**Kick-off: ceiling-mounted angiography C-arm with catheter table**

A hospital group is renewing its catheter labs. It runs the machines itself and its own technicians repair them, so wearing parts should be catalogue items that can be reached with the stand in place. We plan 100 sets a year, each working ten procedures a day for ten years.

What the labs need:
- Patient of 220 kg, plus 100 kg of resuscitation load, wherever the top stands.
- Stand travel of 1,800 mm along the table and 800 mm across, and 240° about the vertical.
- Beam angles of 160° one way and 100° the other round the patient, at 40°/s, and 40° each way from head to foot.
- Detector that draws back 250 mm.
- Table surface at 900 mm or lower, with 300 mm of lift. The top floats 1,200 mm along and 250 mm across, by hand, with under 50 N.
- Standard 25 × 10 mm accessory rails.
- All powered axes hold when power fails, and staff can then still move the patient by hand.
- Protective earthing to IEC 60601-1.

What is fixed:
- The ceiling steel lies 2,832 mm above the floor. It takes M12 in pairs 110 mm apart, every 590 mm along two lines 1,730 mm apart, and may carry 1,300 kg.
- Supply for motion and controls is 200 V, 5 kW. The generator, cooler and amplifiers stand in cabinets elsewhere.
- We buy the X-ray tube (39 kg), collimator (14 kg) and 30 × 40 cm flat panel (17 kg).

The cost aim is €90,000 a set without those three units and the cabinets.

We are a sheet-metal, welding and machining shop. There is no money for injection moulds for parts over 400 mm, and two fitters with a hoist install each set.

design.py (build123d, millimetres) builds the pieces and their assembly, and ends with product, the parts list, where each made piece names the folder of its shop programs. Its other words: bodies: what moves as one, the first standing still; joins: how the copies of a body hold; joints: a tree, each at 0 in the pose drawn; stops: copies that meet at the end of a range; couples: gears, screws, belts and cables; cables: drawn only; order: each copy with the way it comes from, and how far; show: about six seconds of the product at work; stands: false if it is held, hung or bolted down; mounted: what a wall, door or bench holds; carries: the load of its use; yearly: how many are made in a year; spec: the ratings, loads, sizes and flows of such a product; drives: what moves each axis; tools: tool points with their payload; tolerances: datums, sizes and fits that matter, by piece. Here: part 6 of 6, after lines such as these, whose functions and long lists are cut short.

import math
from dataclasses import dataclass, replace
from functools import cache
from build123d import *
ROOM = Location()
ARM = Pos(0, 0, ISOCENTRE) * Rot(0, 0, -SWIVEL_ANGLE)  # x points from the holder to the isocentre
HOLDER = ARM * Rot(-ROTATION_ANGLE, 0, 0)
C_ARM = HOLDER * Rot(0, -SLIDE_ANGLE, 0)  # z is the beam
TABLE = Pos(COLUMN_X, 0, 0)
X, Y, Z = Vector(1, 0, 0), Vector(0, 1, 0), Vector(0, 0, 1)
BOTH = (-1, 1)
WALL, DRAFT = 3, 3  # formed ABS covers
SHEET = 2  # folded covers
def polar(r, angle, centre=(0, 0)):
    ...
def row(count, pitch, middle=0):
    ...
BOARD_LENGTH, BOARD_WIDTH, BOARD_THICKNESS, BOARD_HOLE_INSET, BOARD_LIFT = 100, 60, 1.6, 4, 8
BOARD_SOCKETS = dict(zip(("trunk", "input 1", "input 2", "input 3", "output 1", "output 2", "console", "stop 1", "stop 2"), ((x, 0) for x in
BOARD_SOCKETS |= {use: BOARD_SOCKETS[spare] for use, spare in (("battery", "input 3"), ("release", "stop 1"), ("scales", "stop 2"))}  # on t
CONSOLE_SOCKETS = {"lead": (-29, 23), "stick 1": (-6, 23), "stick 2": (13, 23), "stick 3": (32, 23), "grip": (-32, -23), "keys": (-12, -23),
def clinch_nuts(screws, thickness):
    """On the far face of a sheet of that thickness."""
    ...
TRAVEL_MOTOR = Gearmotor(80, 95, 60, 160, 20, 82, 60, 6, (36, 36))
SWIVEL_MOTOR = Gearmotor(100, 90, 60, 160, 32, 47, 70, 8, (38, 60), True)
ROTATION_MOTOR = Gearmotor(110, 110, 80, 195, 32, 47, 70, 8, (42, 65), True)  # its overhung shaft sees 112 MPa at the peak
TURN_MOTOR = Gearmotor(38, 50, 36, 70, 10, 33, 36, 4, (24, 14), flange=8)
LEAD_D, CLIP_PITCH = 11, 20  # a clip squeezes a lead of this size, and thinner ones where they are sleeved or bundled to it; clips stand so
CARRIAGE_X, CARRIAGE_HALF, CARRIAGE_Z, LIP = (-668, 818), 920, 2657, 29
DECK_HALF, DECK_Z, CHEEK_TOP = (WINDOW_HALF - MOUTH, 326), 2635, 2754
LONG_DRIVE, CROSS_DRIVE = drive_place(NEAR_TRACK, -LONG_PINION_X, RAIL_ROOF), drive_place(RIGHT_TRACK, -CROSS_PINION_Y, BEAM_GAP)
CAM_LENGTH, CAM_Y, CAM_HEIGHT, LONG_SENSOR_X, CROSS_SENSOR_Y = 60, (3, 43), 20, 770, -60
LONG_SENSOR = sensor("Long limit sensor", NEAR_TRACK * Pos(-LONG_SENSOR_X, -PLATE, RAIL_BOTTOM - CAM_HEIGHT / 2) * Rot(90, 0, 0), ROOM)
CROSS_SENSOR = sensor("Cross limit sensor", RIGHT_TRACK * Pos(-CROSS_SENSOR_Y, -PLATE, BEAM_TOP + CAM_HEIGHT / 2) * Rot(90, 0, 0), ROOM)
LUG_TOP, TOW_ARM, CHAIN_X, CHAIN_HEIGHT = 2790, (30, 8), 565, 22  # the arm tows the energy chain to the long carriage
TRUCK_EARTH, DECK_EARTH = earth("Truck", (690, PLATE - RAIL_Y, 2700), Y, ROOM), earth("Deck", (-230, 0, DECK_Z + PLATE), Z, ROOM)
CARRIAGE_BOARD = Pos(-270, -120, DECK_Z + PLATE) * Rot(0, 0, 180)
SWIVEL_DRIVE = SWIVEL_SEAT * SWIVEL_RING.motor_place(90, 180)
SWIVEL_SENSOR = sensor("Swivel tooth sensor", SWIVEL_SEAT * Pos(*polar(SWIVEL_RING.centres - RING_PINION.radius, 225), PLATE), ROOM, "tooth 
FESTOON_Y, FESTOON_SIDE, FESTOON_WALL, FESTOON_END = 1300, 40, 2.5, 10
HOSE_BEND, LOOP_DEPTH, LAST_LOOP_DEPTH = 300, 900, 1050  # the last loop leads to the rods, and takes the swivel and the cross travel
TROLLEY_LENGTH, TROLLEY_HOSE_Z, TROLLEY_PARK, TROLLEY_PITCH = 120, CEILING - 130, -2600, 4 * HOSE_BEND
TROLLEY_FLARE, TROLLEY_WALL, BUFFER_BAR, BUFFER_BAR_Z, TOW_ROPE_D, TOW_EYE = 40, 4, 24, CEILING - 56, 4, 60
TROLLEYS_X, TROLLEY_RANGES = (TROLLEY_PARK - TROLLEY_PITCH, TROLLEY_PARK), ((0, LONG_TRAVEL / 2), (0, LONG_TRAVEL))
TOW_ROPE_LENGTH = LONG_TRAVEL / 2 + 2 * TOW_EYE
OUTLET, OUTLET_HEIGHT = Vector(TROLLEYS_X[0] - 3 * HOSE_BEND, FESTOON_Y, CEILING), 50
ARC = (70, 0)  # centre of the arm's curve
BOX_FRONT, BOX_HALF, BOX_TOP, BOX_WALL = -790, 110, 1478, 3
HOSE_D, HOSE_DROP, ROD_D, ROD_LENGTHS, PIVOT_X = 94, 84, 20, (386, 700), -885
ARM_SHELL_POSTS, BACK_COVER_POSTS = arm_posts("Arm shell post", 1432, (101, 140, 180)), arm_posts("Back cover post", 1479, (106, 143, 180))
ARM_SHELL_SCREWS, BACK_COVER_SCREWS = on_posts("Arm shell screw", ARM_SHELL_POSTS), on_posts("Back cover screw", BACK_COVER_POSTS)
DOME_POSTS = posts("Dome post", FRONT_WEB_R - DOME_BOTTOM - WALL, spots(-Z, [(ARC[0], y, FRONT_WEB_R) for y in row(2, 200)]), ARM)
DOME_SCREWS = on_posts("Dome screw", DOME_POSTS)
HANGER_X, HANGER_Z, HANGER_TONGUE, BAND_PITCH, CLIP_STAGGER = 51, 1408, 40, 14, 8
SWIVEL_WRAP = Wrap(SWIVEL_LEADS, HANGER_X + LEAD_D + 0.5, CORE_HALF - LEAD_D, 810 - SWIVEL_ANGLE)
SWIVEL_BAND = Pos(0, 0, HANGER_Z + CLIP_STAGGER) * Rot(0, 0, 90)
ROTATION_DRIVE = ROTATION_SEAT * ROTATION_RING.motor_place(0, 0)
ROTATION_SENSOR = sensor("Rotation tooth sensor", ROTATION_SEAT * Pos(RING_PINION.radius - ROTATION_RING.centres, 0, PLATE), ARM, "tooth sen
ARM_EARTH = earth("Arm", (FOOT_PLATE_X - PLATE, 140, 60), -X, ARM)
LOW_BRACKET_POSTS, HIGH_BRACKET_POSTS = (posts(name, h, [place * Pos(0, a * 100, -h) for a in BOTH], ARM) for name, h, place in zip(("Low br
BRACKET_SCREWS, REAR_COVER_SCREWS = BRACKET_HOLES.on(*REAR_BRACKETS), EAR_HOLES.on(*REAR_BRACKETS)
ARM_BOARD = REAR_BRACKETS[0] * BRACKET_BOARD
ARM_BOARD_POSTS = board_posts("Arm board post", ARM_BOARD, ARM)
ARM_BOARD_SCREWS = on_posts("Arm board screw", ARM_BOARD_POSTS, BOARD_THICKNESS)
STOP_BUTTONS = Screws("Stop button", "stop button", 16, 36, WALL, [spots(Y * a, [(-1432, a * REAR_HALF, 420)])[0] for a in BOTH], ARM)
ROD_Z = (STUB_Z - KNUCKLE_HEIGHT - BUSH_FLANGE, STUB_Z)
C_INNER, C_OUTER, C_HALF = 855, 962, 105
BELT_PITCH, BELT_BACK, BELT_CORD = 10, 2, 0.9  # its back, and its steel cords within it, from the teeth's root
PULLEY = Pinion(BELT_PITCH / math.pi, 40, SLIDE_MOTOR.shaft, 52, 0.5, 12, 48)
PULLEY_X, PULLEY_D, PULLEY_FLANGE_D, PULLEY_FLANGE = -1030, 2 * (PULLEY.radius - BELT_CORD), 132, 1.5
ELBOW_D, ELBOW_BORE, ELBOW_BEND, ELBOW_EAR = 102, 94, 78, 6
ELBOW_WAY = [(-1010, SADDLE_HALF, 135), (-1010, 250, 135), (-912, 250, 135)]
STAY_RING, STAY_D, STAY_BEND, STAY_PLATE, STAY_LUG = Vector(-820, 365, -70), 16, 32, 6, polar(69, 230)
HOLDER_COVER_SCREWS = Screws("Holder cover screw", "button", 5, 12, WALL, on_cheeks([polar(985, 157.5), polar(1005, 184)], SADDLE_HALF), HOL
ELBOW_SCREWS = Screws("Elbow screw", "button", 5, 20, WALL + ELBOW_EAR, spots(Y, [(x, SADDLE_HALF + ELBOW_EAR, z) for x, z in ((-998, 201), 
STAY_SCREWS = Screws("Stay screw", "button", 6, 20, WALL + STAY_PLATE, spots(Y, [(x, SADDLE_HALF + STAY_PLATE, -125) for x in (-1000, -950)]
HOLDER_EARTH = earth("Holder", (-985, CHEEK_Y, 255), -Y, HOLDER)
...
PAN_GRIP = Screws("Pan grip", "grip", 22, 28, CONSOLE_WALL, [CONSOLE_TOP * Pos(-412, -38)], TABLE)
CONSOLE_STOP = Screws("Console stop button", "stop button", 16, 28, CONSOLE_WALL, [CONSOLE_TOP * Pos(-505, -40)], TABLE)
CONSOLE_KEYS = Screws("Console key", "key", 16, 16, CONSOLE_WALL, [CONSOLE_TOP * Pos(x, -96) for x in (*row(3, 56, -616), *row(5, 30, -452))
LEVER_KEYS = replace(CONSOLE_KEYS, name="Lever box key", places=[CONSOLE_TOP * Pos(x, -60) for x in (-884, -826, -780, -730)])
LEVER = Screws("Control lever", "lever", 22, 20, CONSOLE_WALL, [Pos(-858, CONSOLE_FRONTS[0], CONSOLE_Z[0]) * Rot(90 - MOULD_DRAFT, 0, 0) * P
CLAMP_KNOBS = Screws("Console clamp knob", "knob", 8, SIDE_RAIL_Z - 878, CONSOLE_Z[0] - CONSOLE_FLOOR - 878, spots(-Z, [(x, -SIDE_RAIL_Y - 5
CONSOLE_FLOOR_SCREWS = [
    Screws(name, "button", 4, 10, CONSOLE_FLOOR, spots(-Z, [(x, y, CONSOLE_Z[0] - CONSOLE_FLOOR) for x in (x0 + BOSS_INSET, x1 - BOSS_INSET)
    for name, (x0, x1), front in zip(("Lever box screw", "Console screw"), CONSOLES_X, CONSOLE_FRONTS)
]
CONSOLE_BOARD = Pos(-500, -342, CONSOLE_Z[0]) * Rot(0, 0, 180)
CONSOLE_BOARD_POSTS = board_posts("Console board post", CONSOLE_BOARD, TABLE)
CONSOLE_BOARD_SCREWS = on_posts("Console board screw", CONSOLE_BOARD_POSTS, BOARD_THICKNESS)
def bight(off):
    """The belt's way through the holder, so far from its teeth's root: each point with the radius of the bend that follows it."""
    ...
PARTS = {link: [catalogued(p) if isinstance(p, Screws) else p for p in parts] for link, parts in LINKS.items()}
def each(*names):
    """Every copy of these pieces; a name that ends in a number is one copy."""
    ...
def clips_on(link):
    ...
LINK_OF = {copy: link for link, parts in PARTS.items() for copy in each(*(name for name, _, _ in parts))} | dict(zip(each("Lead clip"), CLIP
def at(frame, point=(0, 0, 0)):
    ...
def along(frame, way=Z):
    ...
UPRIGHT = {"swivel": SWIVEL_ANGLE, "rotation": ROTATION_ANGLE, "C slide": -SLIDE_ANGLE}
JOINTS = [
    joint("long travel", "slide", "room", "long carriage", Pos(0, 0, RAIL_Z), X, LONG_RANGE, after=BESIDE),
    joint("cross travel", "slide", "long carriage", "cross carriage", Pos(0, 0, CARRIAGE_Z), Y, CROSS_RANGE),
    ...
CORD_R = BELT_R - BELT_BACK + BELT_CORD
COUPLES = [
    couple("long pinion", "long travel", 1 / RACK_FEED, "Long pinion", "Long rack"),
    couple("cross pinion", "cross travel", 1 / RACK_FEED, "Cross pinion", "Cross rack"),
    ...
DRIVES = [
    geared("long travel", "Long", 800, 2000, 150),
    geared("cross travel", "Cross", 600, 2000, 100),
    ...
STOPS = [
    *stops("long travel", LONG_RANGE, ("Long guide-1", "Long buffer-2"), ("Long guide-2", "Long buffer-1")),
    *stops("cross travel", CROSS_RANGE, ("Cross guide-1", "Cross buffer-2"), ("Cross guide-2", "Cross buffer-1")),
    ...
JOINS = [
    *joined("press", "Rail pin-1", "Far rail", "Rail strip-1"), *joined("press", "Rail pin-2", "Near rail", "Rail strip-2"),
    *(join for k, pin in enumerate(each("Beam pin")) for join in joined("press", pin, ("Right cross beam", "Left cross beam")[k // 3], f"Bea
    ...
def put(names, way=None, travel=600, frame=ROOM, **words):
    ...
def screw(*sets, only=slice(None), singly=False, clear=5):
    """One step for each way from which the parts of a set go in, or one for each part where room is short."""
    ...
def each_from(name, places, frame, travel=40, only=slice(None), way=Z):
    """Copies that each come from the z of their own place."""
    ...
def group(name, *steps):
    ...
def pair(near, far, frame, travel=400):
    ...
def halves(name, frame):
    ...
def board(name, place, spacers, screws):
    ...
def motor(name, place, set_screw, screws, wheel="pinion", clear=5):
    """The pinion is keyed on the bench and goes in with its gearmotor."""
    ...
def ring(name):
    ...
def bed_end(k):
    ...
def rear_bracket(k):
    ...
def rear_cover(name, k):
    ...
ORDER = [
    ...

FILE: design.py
    *group("collimator", put("Collimator"), put(ring("Collimator"), -Z, 50, C_ARM), screw(COLLIMATOR_OUTER_SCREWS, COLLIMATOR_DOG),
        group("port plate", put("Port plate"), screw(COLLIMATOR_STOPS)), put("@port plate", -Z, 60, C_ARM), screw(COLLIMATOR_INNER_SCREWS),
        motor("Collimator", COLLIMATOR_DRIVE, COLLIMATOR_SET_SCREW, COLLIMATOR_MOTOR_SCREWS)),
    *put("@collimator", Z, 200, C_ARM), *screw(PORT_SCREWS, clear=220),
    *group("weights", put("Gusset floor"), put("Trim weight", Z, 100, C_ARM), screw(WEIGHT_SCREWS)), *put("@weights", -Z, 150, C_ARM), *screw(FLOOR_SCREWS),
    *group("bezel", put("Detector bezel"), each_from("Bezel sensor", BEZEL_PADS, C_ARM)), *group("cap", put("Collimator cap"), put("Cap sensor", -Z, 200, C_ARM)),
    *group(
        "detector", put(["Flat panel", "Panel face"]), put("Panel plate", Z, 50, C_ARM), put("Panel grommet", path=[along(C_ARM, way) for way in (Z * -16, X * 400)]), screw(PANEL_SCREWS), put(ring("Detector"), Z, 50, C_ARM), screw(DETECTOR_OUTER_SCREWS, DETECTOR_STOP),
        put("Detector lid", Z, 150, C_ARM), screw(LID_SCREWS), put("@bezel", -Z, 150, C_ARM), screw(BEZEL_SCREWS), pair("Keypad-1", "Keypad-2", C_ARM, 30),
        put("Turn plate", Z, 50, C_ARM), screw(DETECTOR_INNER_SCREWS), motor("Detector", DETECTOR_DRIVE, DETECTOR_SET_SCREW, DETECTOR_MOTOR_SCREWS),
    ),
    *group(
        "lift", put("Lift carrier"), put(["Lift rail", "Lift block"], X, 100, C_ARM), screw(LIFT_BLOCK_SCREWS), put("Lift slide", X, 100, C_ARM), screw(LIFT_RAIL_SCREWS, LIFT_STOPS, LIFT_POSTS, LIFT_BACK_POSTS),
        put("Nut bracket", X, 150, C_ARM), screw(NUT_BRACKET_SCREWS), put(["Lift servo", "Lift screw", "Lift nut"], Z, 600, C_ARM), screw(LIFT_DRIVE_SCREWS, LIFT_NUT_SCREWS),
        put("@detector", -Z, 200, C_ARM), screw(TURN_PLATE_SCREWS, clear=35), put("Lift back", -X, 50, C_ARM), screw(LIFT_BACK_SCREWS),
    ),
    *put("@lift", X, 100, C_ARM), *screw(CARRIER_SCREWS),
    *board("Pod", POD_BOARD, POD_BOARD_POSTS, POD_BOARD_SCREWS), *put("Pod", Y, 150, C_ARM), *screw(POD_SCREWS),
    *halves("Lift cover", C_ARM), *screw(LIFT_COVER_SCREWS),
    *group("tube cover", put("Tube cover"), put("Tube sensor-1", Y, 160, C_ARM)), *group("far tube cover", put("Far tube cover"), put("Tube sensor-2", -Y, 160, C_ARM)),
    *pair("@tube cover", "@far tube cover", C_ARM), *screw(TUBE_COVER_SCREWS), *put("Hose inlet", Y, 100, C_ARM), *screw(INLET_SCREWS), *put("@cap", Z, 250, C_ARM), *screw(CAP_SCREWS),
    *put("Holder cover", path=[along(HOLDER, way) for way in (Y * -160, X * 250, Y * -400)]), *put("Far holder cover", Y, 400, HOLDER), *screw(HOLDER_COVER_SCREWS), *put("Hose elbow", Y, 100, HOLDER), *screw(ELBOW_SCREWS),
    *group("stay", put("Stay foot"), put("Stay rod", Y, 100, HOLDER), put("Stay ring", Z, 50, HOLDER), put("Stay liner", Z, 30, HOLDER)), *put("@stay", Y, 200, HOLDER), *screw(STAY_SCREWS),
    *screw(LOW_BRACKET_POSTS, HIGH_BRACKET_POSTS, ARM_SHELL_POSTS, BACK_COVER_POSTS, DOME_POSTS),
    *rear_bracket(0), *rear_bracket(1), *screw(BRACKET_SCREWS), *board("Arm", ARM_BOARD, ARM_BOARD_POSTS, ARM_BOARD_SCREWS),
    *halves("Arm shell", ARM), *halves("Back cover", ARM), *rear_cover("Rear cover", 0), *rear_cover("Far rear cover", 1), *pair("@Rear cover", "@Far rear cover", ARM),
    *put("Dome", -Z, 300), *screw(ARM_SHELL_SCREWS, BACK_COVER_SCREWS, REAR_COVER_SCREWS, DOME_SCREWS),
    *put("Floor plate", X, 600), *put("Floor grommet", Z, 30), *screw(LEAD_CLIPS, only=clips_on("room")), *put(ring("Pivot"), Z, 100), *screw(PIVOT_OUTER_SCREWS, PIVOT_STOPS),
    *group("base", put("Base plate"), put(["Column", "Sleeve bar"], Z, 100), screw(PIVOT_DOG), screw(LEAD_CLIPS, only=clips_on("table base"))),
    *put("@base", Z, 200), *screw(PIVOT_INNER_SCREWS), *put(["Pivot lock", "Pivot bolt"], X, 400, PIVOT_LOCK), *screw(PIVOT_LOCK_SCREWS), *put(["Jack", "Jack spindle", "Jack nut"], X, 500), *screw(JACK_SCREWS, BASE_EARTH, PIVOT_SENSOR), *put("Bridge", Z, 400), *screw(JACK_NUT_SCREWS),
    *put("Transformer", Z, 300), *screw(TRANSFORMER_SCREWS, REAR_BOX_POSTS), *put("Base cover", Z, 800), *screw(BASE_COVER_SCREWS), *put("Rear box", Z, 400), *screw(REAR_BOX_SCREWS),
    *(step for k, way in enumerate((-Y, -Y, Y, Y)) for step in put([f"Column rail-{k + 1}", *each("Column block")[2 * k : 2 * k + 2]], way, 300)), *screw(COLUMN_BLOCK_SCREWS),
    *group("near wing", put("Near wing"), screw(COLUMN_STOPS, only=slice(2))), *group("far wing", put("Far wing"), screw(COLUMN_STOPS, only=slice(2, 4)), screw(HEAD_EARTH)), *pair("@near wing", "@far wing", ROOM, 300),
    *screw(COLUMN_RAIL_SCREWS, BRIDGE_SCREWS, UPPER_SLEEVE_POSTS), *board("Table", TABLE_BOARD, TABLE_BOARD_POSTS, TABLE_BOARD_SCREWS),
    *pair("Lower sleeve-2", "Lower sleeve-1", ROOM), *screw(LOWER_SLEEVE_SCREWS), *pair("Upper sleeve-2", "Upper sleeve-1", ROOM), *screw(UPPER_SLEEVE_SCREWS),
    *put("Cross bed", Z, 200), *screw(BED_SCREWS), *screw(LEAD_CLIPS, only=clips_on("table head")), *put("Cross rail", Z, 100), *screw(CROSS_RAIL_SCREWS), *put("Cross lock", Z, 100), *put("Cross read head", Y, 350),
    *pair(["Cross block-1", "Cross block-3"], ["Cross block-2", "Cross block-4"], ROOM, 300),
    *(step for k in range(4) for step in bed_end(k)), *screw(BED_END_SCREWS),
    *halves("Head cover", ROOM), *screw(HEAD_COVER_SCREWS),
    *group("drive lid", put("Drive lid"), each_from("Lid nut", clinch_nuts(DRIVE_LID_SCREWS, SHEET), TABLE)), *put("@drive lid", Y, 600),
    *group("drive box", put("Drive box"), put("Buffer battery", -X, 150), screw(BATTERY_SCREWS, RELEASE_BUTTON), put("Release nut", -X, 50), put("Safety mat", -Z, 30)),
    *put("@drive box", X, 300), *screw(DRIVE_BOX_SCREWS, DRIVE_LID_SCREWS), *put("Tail cover", X, 300), *screw(TAIL_SCREWS),
    *screw(HOOD_POSTS), *put("Head hood", Z, 100), *screw(HOOD_SCREWS),
    *group("saddle", put("Saddle"), put("Cross rib", Z, 60), pair("Long rib-1", "Long rib-2", ROOM, 120), put("Buffer lug", Z, 60), put("Saddle grommet", Z, 70), screw(FLOAT_BUFFERS)),
    *put("@saddle", Z, 100), *screw(CROSS_BLOCK_SCREWS), *put("Long lock", Z, 60),
    *group("near guide", put("Long rail-1"), put("Long read head", X, LONG_GUIDE.length), put("Long block-1", -X, LONG_GUIDE.length), put("Long block-2", X, LONG_GUIDE.length)),
    *put("@near guide", Z, 100), *put(["Long rail-2", "Long block-3", "Long block-4"], Z, 100), *screw(LONG_BLOCK_SCREWS),
    *group("far frame", put("Top frame-1"), screw(FLOAT_STOPS, only=slice(2, 4))), *group("near frame", put("Top frame-2"), screw(FLOAT_STOPS, only=slice(2))),
    *put("@far frame", Z, 150), *put("@near frame", Z, 150), *screw(LONG_RAIL_SCREWS), *put(["Frame cap-1", "Frame cap-2"], X, 60), *put(["Frame cap-3", "Frame cap-4"], -X, 60),
    *put(["Tabletop", "Foot board"], Z, 150), *screw(TOP_SCREWS, FOOT_BOARD_SCREWS), *put("Mattress", Z, 100),
    *pair(each("Rail spacer")[:8], each("Rail spacer")[8:], ROOM, 50), *pair("Side rail-2", "Side rail-1", ROOM, 50), *screw(SIDE_RAIL_SCREWS),
    *group("console floor", put("Console floor"), board("Console", CONSOLE_BOARD, CONSOLE_BOARD_POSTS, CONSOLE_BOARD_SCREWS)),
    *group("console", put("Console"), put(each("Floor insert")[4:], -Z, 20), put("Link grommet-2", X, 20), put("Lead grommet", -X, 20), screw(JOYSTICKS, PAN_GRIP, CONSOLE_STOP, CONSOLE_KEYS),
        put(each("Key nut")[:9] + each("Stick nut")[:4], -Z, 80, CONSOLE_TOP), put("@console floor", -Z, 60), screw(CONSOLE_FLOOR_SCREWS[1])),
    *group("lever box", put("Lever box"), put(each("Floor insert")[:4], -Z, 20), put("Link grommet-1", -X, 20), screw(LEVER, LEVER_KEYS),
        put("Stick nut-5", Y, 20), put(each("Key nut")[9:], -Z, 80, CONSOLE_TOP), put("Lever box floor", -Z, 60), screw(CONSOLE_FLOOR_SCREWS[0])),
    *put("@console", -X, 700), *put("@lever box", -X, 400), *screw(CLAMP_KNOBS),
]  # fmt: skip

# ---------------------------------------------------------------- cables
# Amplifiers, generator and cooler stand in cabinets with their breakers and fuses; their leads end at the hose outlet and at the floor plate.
# Supply rails: 200 V three-phase 15 A to the servo amplifiers; 24 V 10 A from the control cabinet for brakes, boards, collimator and detector;
#   125 kV 1 A pulsed from the generator; 200 V 7.5 A to the table's fused transformer, whose 24 V 10 A feed its locks and consoles.
# Each servo has an amplifier of its own and one hybrid lead (three phases, earth, 24 V brake, encoder): 1.5 mm2, peak 8 A
#   for 400 W (long, cross, swivel, slide) and 14 A for 750 W (rotation, table lift); 0.75 mm2, peak 3 A for the detector lift.
# The two 24 V turn servos (peak 2.5 A), the collimator (2.5 A, with its cap's sensors) and the flat panel (1.9 A) each have their own lead too.
# Each interface board takes 24 V through a fuse of its own, and has isolated inputs and switched outputs. Carriage board: swivel, cross and
#   long sensors. Arm board: rotation sensor and both stop buttons. Pod board: the keypads (up keys on one input, down keys on the next), the sensors
#   of bezel and tube covers, the touch plate, and the ready lamp. Table board: the two float locks on one output, the pivot bolt on the other, the safety mat,
#   the buffer battery, the release button across both outputs, the console's lead, and on the same RS-485 the read heads of both floats and the pivot's sensor.
# The console board makes 5 V, reads joysticks, lever, keys and grip, and reports on RS-485. A broken stick wire reads 0 V, outside the signal's range.
#   The enable switches of the three joysticks and the lever share a core of their own, without which no amplifier runs from the console.
# The three stop buttons, two on the arm and one on the console, break two channels in series; the cabinet's contactors then cut the amplifiers, and every brake falls in.
# The touch plate breaks two channels of a second safety relay, which stops every axis and then lets the lift only draw back.
# Both carriages, arm, holder, C, table base and table head each have an earth stud with a lead of its own.
# The trunk is laid untwisted at the middle of the rotation, and no tie grips it for 2.3 m, from the top of the arm to the holder's elbow: it twists 65 degrees a metre at most.
# The leads that cross the swivel and the table's pivot are highly flexible chain cables with PUR jackets. Each spiral band is clamped at both ends, and winds and unwinds between them.
# The stand's leads are drawn from the hose's end on, a keypad's lead is drawn to one of its two sockets, and plugs, sleeves, lacing and cable ties are left out
FRAMES = dict.fromkeys(("arm", "first rod", "second rod"), ARM) | dict.fromkeys(("holder", "upper idler", "slide pulley", "lower idler"), HOLDER)
FRAMES |= dict.fromkeys(("C", "collimator", "lift", "detector"), C_ARM) | dict.fromkeys(("table base", "table head", "saddle", "tabletop"), TABLE)


def on(link, *points):
    return [(link, (FRAMES.get(link, ROOM) * Pos(p)).position) for p in points]


def on_circle(r, *angles, y=0, centre=(0, 0)):
    return [(x, y, z) for x, z in (polar(r, a, centre) for a in angles)]


def into(link, place, point, way, length=30):
    """A lead's last stretch, against way, into the socket at that point of a place."""
    return on(link, *((place * Pos(Vector(point) + way * k)).position for k in (length, 0)))


def to_motor(link, place, motor):
    return into(link, place, motor.plug, -Y if motor.angled else Y, 25)


def to_board(link, place, socket, sockets=BOARD_SOCKETS):
    return into(link, place, (*sockets[socket], BOARD_LIFT + BOARD_THICKNESS), Z, 28)


def to_console(socket):
    return to_board("tabletop", CONSOLE_BOARD, socket, CONSOLE_SOCKETS)


def to_stud(link, s):
    return into(link, s.places[0], (0, 0, s.height), Z, 18)


def to_controls(s, only=slice(None)):
    """Along the terminals of a row of controls."""
    return on("tabletop", *((place * Pos(0, 0, -s.length - 2.5)).position for place in s.places[only]))


def to_barrel(link, s, length=35):
    return into(link, s.places[0], (0, 0, 18), Z, length)


def headings(way):
    legs = [(b - a).normalized() for (_, a), (_, b) in zip(way, way[1:])]
    return [legs[0], *((a + b).normalized() for a, b in zip(legs, legs[1:])), legs[-1]]


def strand(way, slot, pitch=19):
    """One of nine places side by side in a bundle, which fans out from its first point."""
    across, points = Vector(along(ARM, Y)), way[:1]
    for (link, p), heading in zip(way[1:], headings(way)[1:]):
        across = (across - heading * across.dot(heading)).normalized()
        points.append((link, p + across * (slot % 3 - 1) * pitch + heading.cross(across) * (slot // 3 - 1) * pitch))
    return points


def cable(d, finish, *stretches):
    way = sum(stretches, [])
    return {"d": d, "finish": finish, "through": [[link, [round(v, 1) for v in p], [round(v, 3) for v in h]] for (link, p), h in zip(way, headings(way))]}


def elbow_way(points):
    """The centre line of a hose elbow."""
    line = FilletPolyline(*points, radius=ELBOW_BEND)
    return [line @ (k / 6) for k in range(7)]


def curved(corners, radius):
    """Points at even steps along a line with rounded corners."""
    line = FilletPolyline(*corners, radius=radius)
    steps = math.ceil(2 * line.length / radius)
    return [line @ (k / steps) for k in range(steps + 1)]


def bend(corner, before, after, radius):
    """Points of the quarter circle that rounds a corner from one direction into another."""
    return [Vector(corner) + (after - before) * radius + before * u + after * v for u, v in (polar(radius, a) for a in row(7, 15, -45))]


def hanging(a, b, low, radius):
    """The bottom of a U-loop at the height low, between legs that hang plumb under two points."""
    left, right = Vector(a.X, a.Y, low), Vector(b.X, b.Y, low)
    across = (right - left).normalized()
    return bend(left, -Z, across, radius) + bend(right, across, Z, radius)[1:]


def spiral(wrap, k, feed):
    """Lead k of a band: along the axis in the direction feed, round a bend and a curl to the inner clips, and in a spiral to the outer ones."""
    _, out, z, radius = wrap.leads[k]
    mouth = -wrap.angle - BAND_STEP
    curl = [Vector(*polar(BAND_CURL + out, mouth - BAND_CURL_ANGLE * n / 7, polar(wrap.inner - BAND_CURL, mouth)), z) for n in range(7, -1, -1)]
    way = Vector(polar(1, mouth - BAND_CURL_ANGLE + 90))
    shares = {a: math.sin(math.pi / 2 * a / wrap.angle) ** (2 * wrap.swell) for a in range(0, wrap.angle + 1, BAND_STEP)}
    turns = [Vector(*polar(wrap.inner + out + (wrap.outer - wrap.inner) * share, a - wrap.angle), z) for a, share in shares.items()]
    points = bend(curl[0] - way * radius, feed, way, radius)[:-1] + curl + turns
    return points[: len(points) // 2], points[len(points) // 2 :]  # the inner half, and the outer one


def placed(place, points):
    return [(place * Pos(p)).position for p in points]


def to_carriage(k, *way):
    """Lead k of the swivel's band: up the arm, along its far side to the outer clips, inward to the axis and up it, and on over the deck by these corners."""
    inner, outer = spiral(SWIVEL_WRAP, k, -Z)
    d, out, z, _ = SWIVEL_WRAP.leads[k]
    up = z - 1.5 * BAND_PITCH
    approach = [(-590, out, 1315 + up), *on_circle(1442 + up, 112, y=50 + out, centre=ARC), *on_circle(1442 + up, 104, y=145 + out, centre=ARC)]
    arm = on("arm", *approach, *placed(SWIVEL_BAND, [outer[-1] + Y * 2 * CLIP_PITCH, *outer[::-1]]))
    carriage = placed(ARM * SWIVEL_BAND, inner[::-1])
    x, y, _ = carriage[-1]
    return HOSE_END + arm + on("cross carriage", *carriage, *curved([(x, y, DECK_Z), (x, y, way[0][2]), *way], FIXED_BEND * d))


def from_the_floor(k, height, *way):
    """Lead k of the pivot's band: out of the floor duct, outward to the base plate's clips, up through its slot to that height, and on by these corners."""
    inner, outer = spiral(PIVOT_WRAP, k, Z)
    d, out, z, _ = PIVOT_WRAP.leads[k]
    r, rise = PIVOT_WRAP.outer + out, BASE_TOP - PIVOT_BAND_Z - z
    riser = [(*polar(r, math.degrees((CLIP_PITCH + u) / r)), z + rise + v) for u, v in (polar(rise, a) for a in row(7, 15, -45))]
    (duct, *floor), base = placed(TABLE * PIVOT_BAND, inner), placed(PIVOT_BAND, outer + riser)
    x, y, _ = base[-1]
    return on("room", (duct.X, duct.Y, 0), *floor) + on("table base", *base[:-1], *curved([base[-1], (x, y, height), *way], FIXED_BEND * d))


def to_rear_box(k, height, x, y, lane, z):
    """The same, over a bight in the column, down into the cable way at (x, y), and along that lane of it under the jack."""
    return from_the_floor(k, height, (x, y, height), (x, y, z), (x, lane, z), (20, lane, z)) + on("table base", (200, lane, z), (258, lane, z + 3))


def bowed(point, by):
    """A point of the holder's hose, which bows out to the far side for the slack that the slide takes."""
    return Vector(point) + Vector(-0.38, 0.81, 0.44) * by


HOSE_Z = [z - HOSE_DROP for z in ROD_Z]
FIXED_BEND = 3.5  # diameters: the radius of a lead's bend where it doesn't move
BAND_CURL, BAND_CURL_ANGLE, BAND_STEP = 32, 126, 15  # a band's fixed curl from the joint's axis to its inner clips; degrees between its points
HOSE_LEGS = [Vector(x + a * HOSE_BEND, FESTOON_Y, TROLLEY_HOSE_Z) for x in TROLLEYS_X for a in BOTH] + placed(ARM, [(-2010 - HOSE_BEND, 0, HOSE_Z[1])])
HOSE_LOOPS = [hanging(a, b, TROLLEY_HOSE_Z - depth, HOSE_BEND) for a, b, depth in zip([OUTLET, *HOSE_LEGS[1::2]], HOSE_LEGS[::2], (LOOP_DEPTH, LOOP_DEPTH, LAST_LOOP_DEPTH))]
HOSE_CROWNS = [bend(a, Z, X, HOSE_BEND) + bend(b, X, -Z, HOSE_BEND)[1:] for a, b in zip(HOSE_LEGS[::2], HOSE_LEGS[1::2])]
TOW_EYES = [Vector(x, FESTOON_Y, BUFFER_BAR_Z - BUFFER_BAR / 2) for x in row(2, 2 * TOW_EYE, sum(TROLLEYS_X) / 2)]
TOW_BIGHT = hanging(*TOW_EYES, TOW_EYES[0].Z - TOW_EYE - (TOW_ROPE_LENGTH - math.pi * TOW_EYE) / 2, TOW_EYE)

CEILING_HOSE = [
    *on("room", OUTLET, OUTLET - Z * OUTLET_HEIGHT, *HOSE_LOOPS[0][:7]), *on("first trolley", *HOSE_LOOPS[0][7:], *HOSE_CROWNS[0], *HOSE_LOOPS[1][:7]),
    *on("second trolley", *HOSE_LOOPS[1][7:], *HOSE_CROWNS[1], *HOSE_LOOPS[2][:7]),
    *on("second rod", *placed(ARM.inverse(), HOSE_LOOPS[2][7:] + bend(HOSE_LEGS[-1], Z, Vector(along(ARM, X)), HOSE_BEND)), *((x, 0, HOSE_Z[1]) for x in (-1920, -1660, -1580))),
    *on("first rod", *((x, 0, HOSE_Z[0]) for x in (-1270, -1180))), *on("arm", *((x, 0, HOSE_Z[0]) for x in (BOX_FRONT - 60, BOX_FRONT + 15))),
]  # fmt: skip
LOOP_HOSE = [
    *on("holder", ELBOW_WAY[-1], (-875, 258, 128), (-836, 308, 88), (-822, 356, 10), STAY_RING, (-822, 372, -160)),
    *on("holder", bowed((-755, 235, -390), 280), bowed((-670, 230, -495), 420), bowed((-520, 222, -585), 550)), *on("C", (-530, 300, -595), (-450, 236, -634), INLET_WAY[-1]),
]  # fmt: skip
HOSE_END = on("arm", (BOX_FRONT + 15, 0, HOSE_Z[0]), (-690, 0, HOSE_Z[0] - 8))
DOWN_THE_ARM = on("arm", (-615, 0, 1300), (-655, 0, 1235), *on_circle(1442, 126, 136, 146, centre=ARC), *on_circle(1450, 156, y=-70, centre=ARC))
PAST_THE_MOTOR = on("arm", (-1345, -82, 450), (-1405, -84, 320), (-1422, -84, 220), (-1425, -78, 110), (-1418, -38, 18), (-1365, 0, 0))
THROUGH_THE_HOLDER = on("holder", (-1255, 0, 0), (-1165, 25, 45), (-1095, 48, 68), (-1035, 62, 114), *elbow_way(ELBOW_WAY)[:-1])
TO_HOLDER = HOSE_END + DOWN_THE_ARM + PAST_THE_MOTOR + THROUGH_THE_HOLDER[:2]
TRUNK = TO_HOLDER + THROUGH_THE_HOLDER[2:] + LOOP_HOSE[:-1] + on("C", *elbow_way(INLET_WAY)[::-2], (-268, 50, -712))
CHAIN_Z = (LUG_TOP + TOW_ARM[1] + CHAIN_HEIGHT / 2, CARRIAGE_Z + CHAIN_HEIGHT / 2 + 2)
CHAIN_BEND = [(CHAIN_X, *polar((CHAIN_Z[0] - CHAIN_Z[1]) / 2, a, (CROSS_SENSOR_Y + 260, sum(CHAIN_Z) / 2))) for a in (90, 45, 0, -45, -90)]
CHAIN = on("cross carriage", *((CHAIN_X, CROSS_SENSOR_Y + y, CHAIN_Z[0]) for y in (-10, 60))) + on("long carriage", *CHAIN_BEND, *((CHAIN_X, CROSS_SENSOR_Y + y, CHAIN_Z[1]) for y in (235, 200, 0)))
THROUGH_THE_CHAIN = on("cross carriage", (220, -135, 2675), (325, -140, 2690), (355, -140, 2765), (415, -135, 2805), (CHAIN_X - 35, -125, 2809)) + CHAIN + on("long carriage", (CHAIN_X + 10, -160, 2674))
ALONG_THE_C = on("C", (-255, 5, -770), *on_circle(C_INNER - 12, C_CABLE_HOLES[1]), *on_circle(C_INNER + 22, C_CABLE_HOLES[1]), *on_circle(907, 248, 225, 200, 175, 150, 123), *(p for r in (22, -12) for p in on_circle(C_INNER + r, C_CABLE_HOLES[0])))
TO_BRACKET = [strand(strand(TRUNK, 4) + ALONG_THE_C, slot, 6) for slot in (1, 3, 5, 7)]  # four leads share one place
POD_GATE = on("C", (POD_HOLE[0], C_HALF + 35, POD_HOLE[1] - 8), (POD_HOLE[0], C_HALF - 15, POD_HOLE[1]))
INTO_THE_LIFT = [on("C", (-335, 0, LIFT_CABLE_Z + 25), *((x, 0, z) for x in (-295, -235)), (-195, -8, z)) for z in row(4, 8, LIFT_CABLE_Z)]  # one above the other in the duct
LIFT_LOOP = on("lift", (-168, -45, 672), (-152, -65, 750), (-150, -65, 880))
DOWN_THE_LIFT = on("lift", (-118, -65, 910), (-88, -60, 860), (-80, -45, 680))
TO_DETECTOR = LIFT_LOOP + DOWN_THE_LIFT + on("lift", (-25, -12, 580), (0, 0, 535)) + on("detector", (0, 0, 485))
LIFT_PLUG_Z = LIFT_HOUSING_Z[1] + LIFT_GEARHEAD + LIFT_MOTOR - 30
COLLIMATOR_LOOP = on("C", *((*polar(130, a), -571) for a in (180, 210, 240, 270)), (*polar(112, 282), -571)) + on("collimator", *((*polar(94, a), -571) for a in (270, 240, 210)), (*polar(94, 190), -570), (-88, 0, -566))
BELOW_THE_JACK = on("table base", (259, 8, 73), (200, 8, 69), (20, 8, 70), (-18, 16, 71), (-27, 48, 76), (-25, 70, 110))
UP_THE_COLUMN = on("table base", (-22, 68, 180), (-15, 65, 400), (-15, 20, 450), (-15, -25, 400), (-30, -45, 260), (-70, -50, 220), (-110, -50, 270), (-110, -45, 400)) + on("table head", (-100, -40, 640), (-20, 40, 760), (60, 125, 800), (105, 190, 785))
TO_SADDLE = on("table head", (90, 170, 795), (170, 125, 800), (250, 80, 795), (285, 0, 795), (235, -45, 800), (135, -20, 803), (95, 0, 820)) + on("saddle", (92, 0, 845))
INTO_THE_BOX = on("table head", (130, 200, 770), (270, 205, 735), (325, 190, 715), (345, 180, 670))
CORD = [(x, 0, z) for (x, z), _ in bight(BELT_CORD)]
BELT_CORDS = [
    *on("C", *on_circle(CORD_R, *row(5, 8, 132))), *on("holder", *on_circle(CORD_R, 170), CORD[0]), *on("upper idler", CORD[1]), *on("holder", CORD[2]), *on("slide pulley", (PULLEY_X - PULLEY.radius, 0, 0)),
    *on("holder", CORD[3]), *on("lower idler", CORD[4]), *on("holder", CORD[5], *on_circle(CORD_R, 190)), *on("C", *on_circle(CORD_R, *row(13, 8, 226))),
]  # fmt: skip
GREY, BLACK, CREAM, ORANGE, EARTH = "grey rubber", "black rubber", "#efece4 rubber", "orange rubber", "#9bc53d rubber"

CABLES = [
    cable(HOSE_D, CREAM, CEILING_HOSE),
    cable(HOSE_D, "#ddd7d3 rubber", LOOP_HOSE),
    cable(1, BLACK, BELT_CORDS),  # the steel cords of the slide's belt, drawn as one
    cable(CHAIN_HEIGHT, BLACK, CHAIN),  # an energy chain, drawn round
    *(cable(16, GREY, strand(TRUNK, slot), into("C", ROOM, (TUBE_X[0] - 14, 0, FOCUS + a * 28), -X, 45)) for slot, a in ((1, 1), (7, -1))),  # high voltage
    *(cable(13, "blue rubber", strand(TRUNK, slot), into("C", ROOM, (TUBE_X[0], a * 56, FOCUS), -X, 45)) for slot, a in ((3, -1), (5, 1))),  # coolant, there and back
    cable(9, BLACK, strand(TRUNK, 2), into("C", ROOM, (TUBE_X[0], 48, FOCUS + 45), -X, 45)),  # anode stator
    cable(6, GREY, strand(TRUNK, 0), on("C", (-200, 25, -655), (-150, 35, -590)), COLLIMATOR_LOOP),
    *(cable(3, BLACK, into("collimator", place, (0, 0, SENSOR_PAD[2]), Z, 15)[::-1], on("collimator", (0, a * COLLIMATOR_HALF, -435))) for a, place in zip(BOTH, CAP_PADS)),
    cable(6, BLACK, strand(TRUNK, 8), on("C", (-200, 85, -755), (-110, 105, -765), (-45, 97, -730), (-10, 93, -724))),  # collimator turn servo
    cable(7, GREY, TO_BRACKET[0], on("C", (-365, 25, 730)), POD_GATE[::-1], to_board("C", POD_BOARD, "trunk")),
    cable(7, ORANGE, TO_BRACKET[1], INTO_THE_LIFT[0][:-1], on("lift", (-195, 8, 648), (-168, 42, 625), (-148, 64, 590), (-122, 68, 650), (-135, 62, 900), (-138, 58, 1030), (LIFT_SCREW_X, 52, LIFT_PLUG_Z), (LIFT_SCREW_X, 28, LIFT_PLUG_Z))),
    cable(5, BLACK, TO_BRACKET[2], INTO_THE_LIFT[3], LIFT_LOOP, DOWN_THE_LIFT, to_motor("lift", DETECTOR_DRIVE, TURN_MOTOR)),
    cable(8, GREY, TO_BRACKET[3], INTO_THE_LIFT[1], TO_DETECTOR, on("detector", (0, 0, PANEL_TOP + 14))),
    cable(4, BLACK, to_board("C", POD_BOARD, "stop 1")[::-1], POD_GATE, INTO_THE_LIFT[2], TO_DETECTOR, on("detector", (18, 0, PANEL_TOP + 14))),  # the touch plate's contacts
    *(
        cable(3, BLACK, to_board("C", POD_BOARD, socket)[::-1], POD_GATE, INTO_THE_LIFT[2], TO_DETECTOR, on("detector", (0, a * 45, 470), (0, a * 160, 462)), last)
        for a, key, pad, keys in zip(BOTH, KEYPADS, BEZEL_PADS, ("input 1", "input 2"))
        for socket, last in ((keys, into("detector", key, (0, 0, 0), -Z, 20)), ("input 3", on("detector", (0, a * 186, 454)) + into("detector", pad, (0, -SENSOR_PAD[1] / 2, 3), -Y, 8)))
    ),
    *(
        cable(3, BLACK, to_board("C", POD_BOARD, "input 3")[::-1], POD_GATE, INTO_THE_LIFT[2], TO_DETECTOR, on("detector", (a * 45, 0, 470), (a * 210, 0, 462), (a * 240, 0, 454)), into("detector", pad, (0, -SENSOR_PAD[1] / 2, 3), -Y, 8))
        for a, pad in zip(BOTH, BEZEL_PADS[2:])
    ),
    *(
        cable(3, BLACK, into("C", pad, (0, 0, SENSOR_PAD[2]), Z, 12)[::-1], on("C", (0, a * 118, -745), (-110, a * 100, -775), (-200, a * 30, -775)), ALONG_THE_C, on("C", (-365, 25, 730)), POD_GATE[::-1], to_board("C", POD_BOARD, "input 3"))
        for a, pad in zip(BOTH, TUBE_PADS)
    ),
    cable(3, BLACK, into("C", END_CAP_PLACE * READY_LAMP, (0, 0, 0), -Z, 45)[::-1], on("C", *on_circle(900, C_END - 4, 275, 262, y=14)), on("C", *on_circle(907, 248, 225, 200, 175, 150, 130, y=14)), ALONG_THE_C[-3:], on("C", (-365, 25, 730)), POD_GATE[::-1], to_board("C", POD_BOARD, "output 1")),  # ready lamp
    cable(9, ORANGE, strand(TO_HOLDER, 6), on("holder", (-1110, 45, -45), (-1075, 66, -95), (-1064, 70, -125), (-1061, 70, -153))),  # slide servo
    cable(10, ORANGE, HOSE_END, on("arm", (-615, 55, 1300), *on_circle(1442, 122, 136, 150, y=60, centre=ARC), (-1345, 85, 500), (-1400, 92, 440)), to_motor("arm", ROTATION_DRIVE, ROTATION_MOTOR)),
    cable(7, GREY, HOSE_END, on("arm", (-615, 68, 1300), *on_circle(1442, 122, 136, 150, y=100, centre=ARC), (-1400, 102, 320), (-1440, 90, 180), (-1495, 60, 40)), to_board("arm", ARM_BOARD, "trunk")),
    *(
        cable(5, BLACK, to_board("arm", ARM_BOARD, socket)[::-1], on("arm", (-1490, a * 90, 80), (-1455, a * 105, 340)), into("arm", place, (0, 0, -STOP_BUTTONS.length), -Z))
        for a, place, socket in zip(BOTH, STOP_BUTTONS.places, ("stop 1", "stop 2"))
    ),
    cable(4, BLACK, to_board("arm", ARM_BOARD, "input 1")[::-1], on("arm", (-1495, 15, -100), (-1465, 10, -118), (-1425, 5, -130)), to_barrel("arm", ROTATION_SENSOR, 20)),
    cable(9, ORANGE, to_carriage(0, (-90, 75, 2705)), on("cross carriage", (-140, 130, 2700)), to_motor("cross carriage", SWIVEL_DRIVE, SWIVEL_MOTOR)),
    cable(9, ORANGE, to_carriage(1, (55, 75, 2705)), on("cross carriage", (95, 120, 2700), (135, 172, 2703)), to_motor("cross carriage", CROSS_DRIVE, TRAVEL_MOTOR)),
    cable(9, ORANGE, to_carriage(2, (50, -50, 2710)), THROUGH_THE_CHAIN, on("long carriage", (660, -380, 2710), (725, -530, 2745)), to_motor("long carriage", LONG_DRIVE, TRAVEL_MOTOR)),
    cable(7, GREY, to_carriage(3, (-70, -40, 2700)), on("cross carriage", (-200, -100, 2702)), to_board("cross carriage", CARRIAGE_BOARD, "trunk")),
    cable(4, BLACK, to_board("cross carriage", CARRIAGE_BOARD, "input 1")[::-1], on("cross carriage", (-200, -140, 2705)), to_barrel("cross carriage", SWIVEL_SENSOR, 20)),
    cable(4, BLACK, to_board("cross carriage", CARRIAGE_BOARD, "input 2")[::-1], on("cross carriage", (-200, -200, 2685), (-100, -215, 2670), (200, -160, 2670), (315, -80, 2705)), to_barrel("cross carriage", CROSS_SENSOR)),
    cable(4, BLACK, to_board("cross carriage", CARRIAGE_BOARD, "input 3")[::-1], on("cross carriage", (-205, -210, 2685), (-100, -225, 2670), (100, -190, 2670)), THROUGH_THE_CHAIN, on("long carriage", (740, -500, 2680)), to_barrel("long carriage", LONG_SENSOR)),
    cable(4, EARTH, to_carriage(5, (55, -35, 2700)), THROUGH_THE_CHAIN, on("long carriage", (690, -500, 2680)), to_stud("long carriage", TRUCK_EARTH)),
    cable(4, EARTH, to_carriage(4, (-80, 0, 2720)), on("cross carriage", (-200, 0, 2700)), to_stud("cross carriage", DECK_EARTH)),
    cable(4, EARTH, HOSE_END, on("arm", (-615, 74, 1300), *on_circle(1442, 122, 136, 150, y=125, centre=ARC), (-1400, 130, 320), (-1410, 138, 120)), to_stud("arm", ARM_EARTH)),
    cable(4, EARTH, strand(TO_HOLDER, 8), on("holder", (-1090, 50, 85), (-1040, 60, 190)), to_stud("holder", HOLDER_EARTH)),
    cable(4, EARTH, strand(TRUNK, 6), on("C", (-190, 65, -765)), to_stud("C", TUBE_EARTH)),
    cable(9, BLACK, to_rear_box(0, 132, -26, -77, -3, 67), on("table base", (270, -5, 115), (TRANSFORMER_X[0], -8, 145))),  # the table's mains
    cable(7, GREY, to_rear_box(1, 120, -15, -59, -12, 67), on("table base", (270, -14, 115), (TRANSFORMER_X[0], -24, 145))),  # its control cores, which join the 24 V at the terminals
    cable(4, EARTH, to_rear_box(2, 130, -38, -50, -8, 74), on("table base", (263, -13, 100), (268, -35, 128)), to_stud("table base", BASE_EARTH)),
    cable(4, EARTH, to_stud("table base", BASE_EARTH)[::-1], on("table base", (268, -20, 120)), BELOW_THE_JACK, UP_THE_COLUMN, to_stud("table head", HEAD_EARTH)),
    cable(10, ORANGE, from_the_floor(3, 200, (-80, 48, 200), (-80, 48, 137))),  # the jack's servo
    cable(8, GREY, on("table base", (TRANSFORMER_X[0], 8, 145), (266, 8, 115)), BELOW_THE_JACK, UP_THE_COLUMN, to_board("table head", TABLE_BOARD, "trunk")),
    cable(4, BLACK, into("table base", PIVOT_LOCK, (325, -32, 40), -Y)[::-1], on("table base", (295, 40, 42), (272, 10, 55)), BELOW_THE_JACK[1:], UP_THE_COLUMN, to_board("table head", TABLE_BOARD, "output 2")),
    *(
        cable(4, BLACK, to_board("table head", TABLE_BOARD, socket)[::-1], TO_SADDLE, on("saddle", *points))
        for a, socket, x in zip(BOTH, ("scales", "output 1"), BEDS_X)
        for points in (
            [(110, a * 40, RIB_HOLE_Z), *((LONG_LOCK_X, a * y, RIB_HOLE_Z) for y in (100, RIB_Y, LONG_RAIL_Y - 22))],
            [(92 + a * 25, 0, RIB_HOLE_Z), (92 + a * 50, 0, RIB_HOLE_Z), (x - a * 100, 0, RIB_HOLE_Z), (x - a * 16, 0, RIB_HOLE_Z), (x, 0, RIB_FOOT), (x, 0, SADDLE_Z)],
        )
    ),  # to the two read heads, and to the two float locks
    cable(4, BLACK, to_barrel("table base", PIVOT_SENSOR, 25)[::-1], on("table base", (176, -60, 135), (176, -20, 100), (160, 0, 72), (135, 6, 71)), BELOW_THE_JACK[2:], UP_THE_COLUMN, to_board("table head", TABLE_BOARD, "scales")),
    cable(3, BLACK, to_board("table head", TABLE_BOARD, "input 1")[::-1], INTO_THE_BOX, into("table head", MAT_LEAD, (0, 0, 0), Z, 40)),
    cable(5, BLACK, to_board("table head", TABLE_BOARD, "battery")[::-1], INTO_THE_BOX, into("table head", ROOM, (385, BATTERY_SIZE[1] / 2, BATTERY_Z), Y, 35)),
    cable(5, BLACK, to_board("table head", TABLE_BOARD, "release")[::-1], INTO_THE_BOX, on("table head", (340, 120, 655), (335, -110, 650), (340, -190, 625)), into("table head", RELEASE_BUTTON.places[0], (0, 0, -RELEASE_BUTTON.length), -Z)),
    cable(
        LEAD_D, CREAM, to_console("lead")[::-1], on("tabletop", (-440, LEAD_Y, 920), (-400, LEAD_Y, LEAD_Z), (-285, LEAD_Y, LEAD_Z), (-215, LEAD_Y, 835), (-195, -345, 680), (-208, -300, 468)),
        on("table head", (-260, -268, 371), (-320, -222, 344), (-385, -160, 377), (-417, -90, 483), (-410, -25, 640), (LEAD_X, 0, 722), (-345, 0, 744), (-310, 0, 744), (-260, 60, 765), (-230, 138, 795), (-150, 205, 765)),
        to_board("table head", TABLE_BOARD, "console"),
    ),
    *(cable(3, BLACK, to_console(f"stick {k + 1}")[::-1], on("tabletop", (-548, -355, 905)), to_controls(JOYSTICKS, slice(k, k + 1))) for k in range(3)),
    cable(4, BLACK, to_console("stop")[::-1], on("tabletop", (-486, -345, 928), (-490, -352, 914)), to_controls(CONSOLE_STOP)),
    cable(3, BLACK, to_console("grip")[::-1], on("tabletop", (-440, -325, 905)), to_controls(PAN_GRIP)),
    cable(3, BLACK, to_console("keys")[::-1], on("tabletop", (-450, -370, 912)), to_controls(CONSOLE_KEYS)[::-1]),
    cable(6, BLACK, to_console("lever box")[::-1], on("tabletop", (-560, LEAD_Y, 905), (-685, LEAD_Y, LEAD_Z), (-715, LEAD_Y, LEAD_Z), (-815, -355, 903)), to_controls(LEVER)),
    cable(3, BLACK, to_controls(LEVER), on("tabletop", (-885, -355, 903), (-902, -355, 911), (-895, -356, 919)), to_controls(LEVER_KEYS)),
    cable(TOW_ROPE_D, "steel", on("first trolley", TOW_EYES[0], *TOW_BIGHT[:7]), on("second trolley", *TOW_BIGHT[7:], TOW_EYES[1])),  # the festoon's tow rope
]  # fmt: skip

product = {
    "name": "Ceiling-mounted angiography C-arm with catheter table",
    "yearly": 100,
    "pieces": {name: words for parts in PARTS.values() for name, _, words in parts},
    "bodies": {link: [copy for copy in LINK_OF if LINK_OF[copy] == link] for link in PARTS},
    "joins": JOINS,
    "joints": JOINTS,
    "stops": STOPS,
    "couples": COUPLES,
    "drives": DRIVES,
    "cables": CABLES,
    "order": ORDER,
    "tolerances": {"together": [["Holder body", "Near cheek"], ["Holder body", "Far cheek"]]},
    "show": [
        {"move": UPRIGHT | {"detector lift": 80, "table lift": 20}, "seconds": 1.3},
        {"move": {"long travel": 150, "cross travel": 40, "long float": -150, "cross float": 40, "detector lift": -60, "detector turn": 90, "collimator turn": -90}, "seconds": 1.3},
        {"move": {"rotation": -40, "C slide": -5}, "seconds": 0.9},
        {"move": {"rotation": 115, "C slide": -25}, "seconds": 1.5},
        {"move": {"rotation": 33, "C slide": -18, "swivel": 50, "long travel": 0, "detector lift": 60}, "seconds": 1.2},
    ],
    "tools": [{"on": "Flat panel-1", "at": at(C_ARM, (0, 0, FACE_Z + WALL)), "payload_kg": 0}, {"on": "Mattress-1", "at": at(TABLE, (-1000, 0, TOP_Z[1] + MATTRESS)), "payload_kg": 220}],
    "carries": [{"on": ["Mattress-1"], "newtons": 3140}],  # a patient of 220 kg, and 100 kg for resuscitation
    "stands": False,
    "mounted": each("Rail clamp", "Hose outlet", "Festoon track", "Floor plate"),
    "spec": {"grams": 1_510_000, "volts": 200, "watts": 5000},  # the mass is an estimate: stand 1160 kg, table 350 kg
}
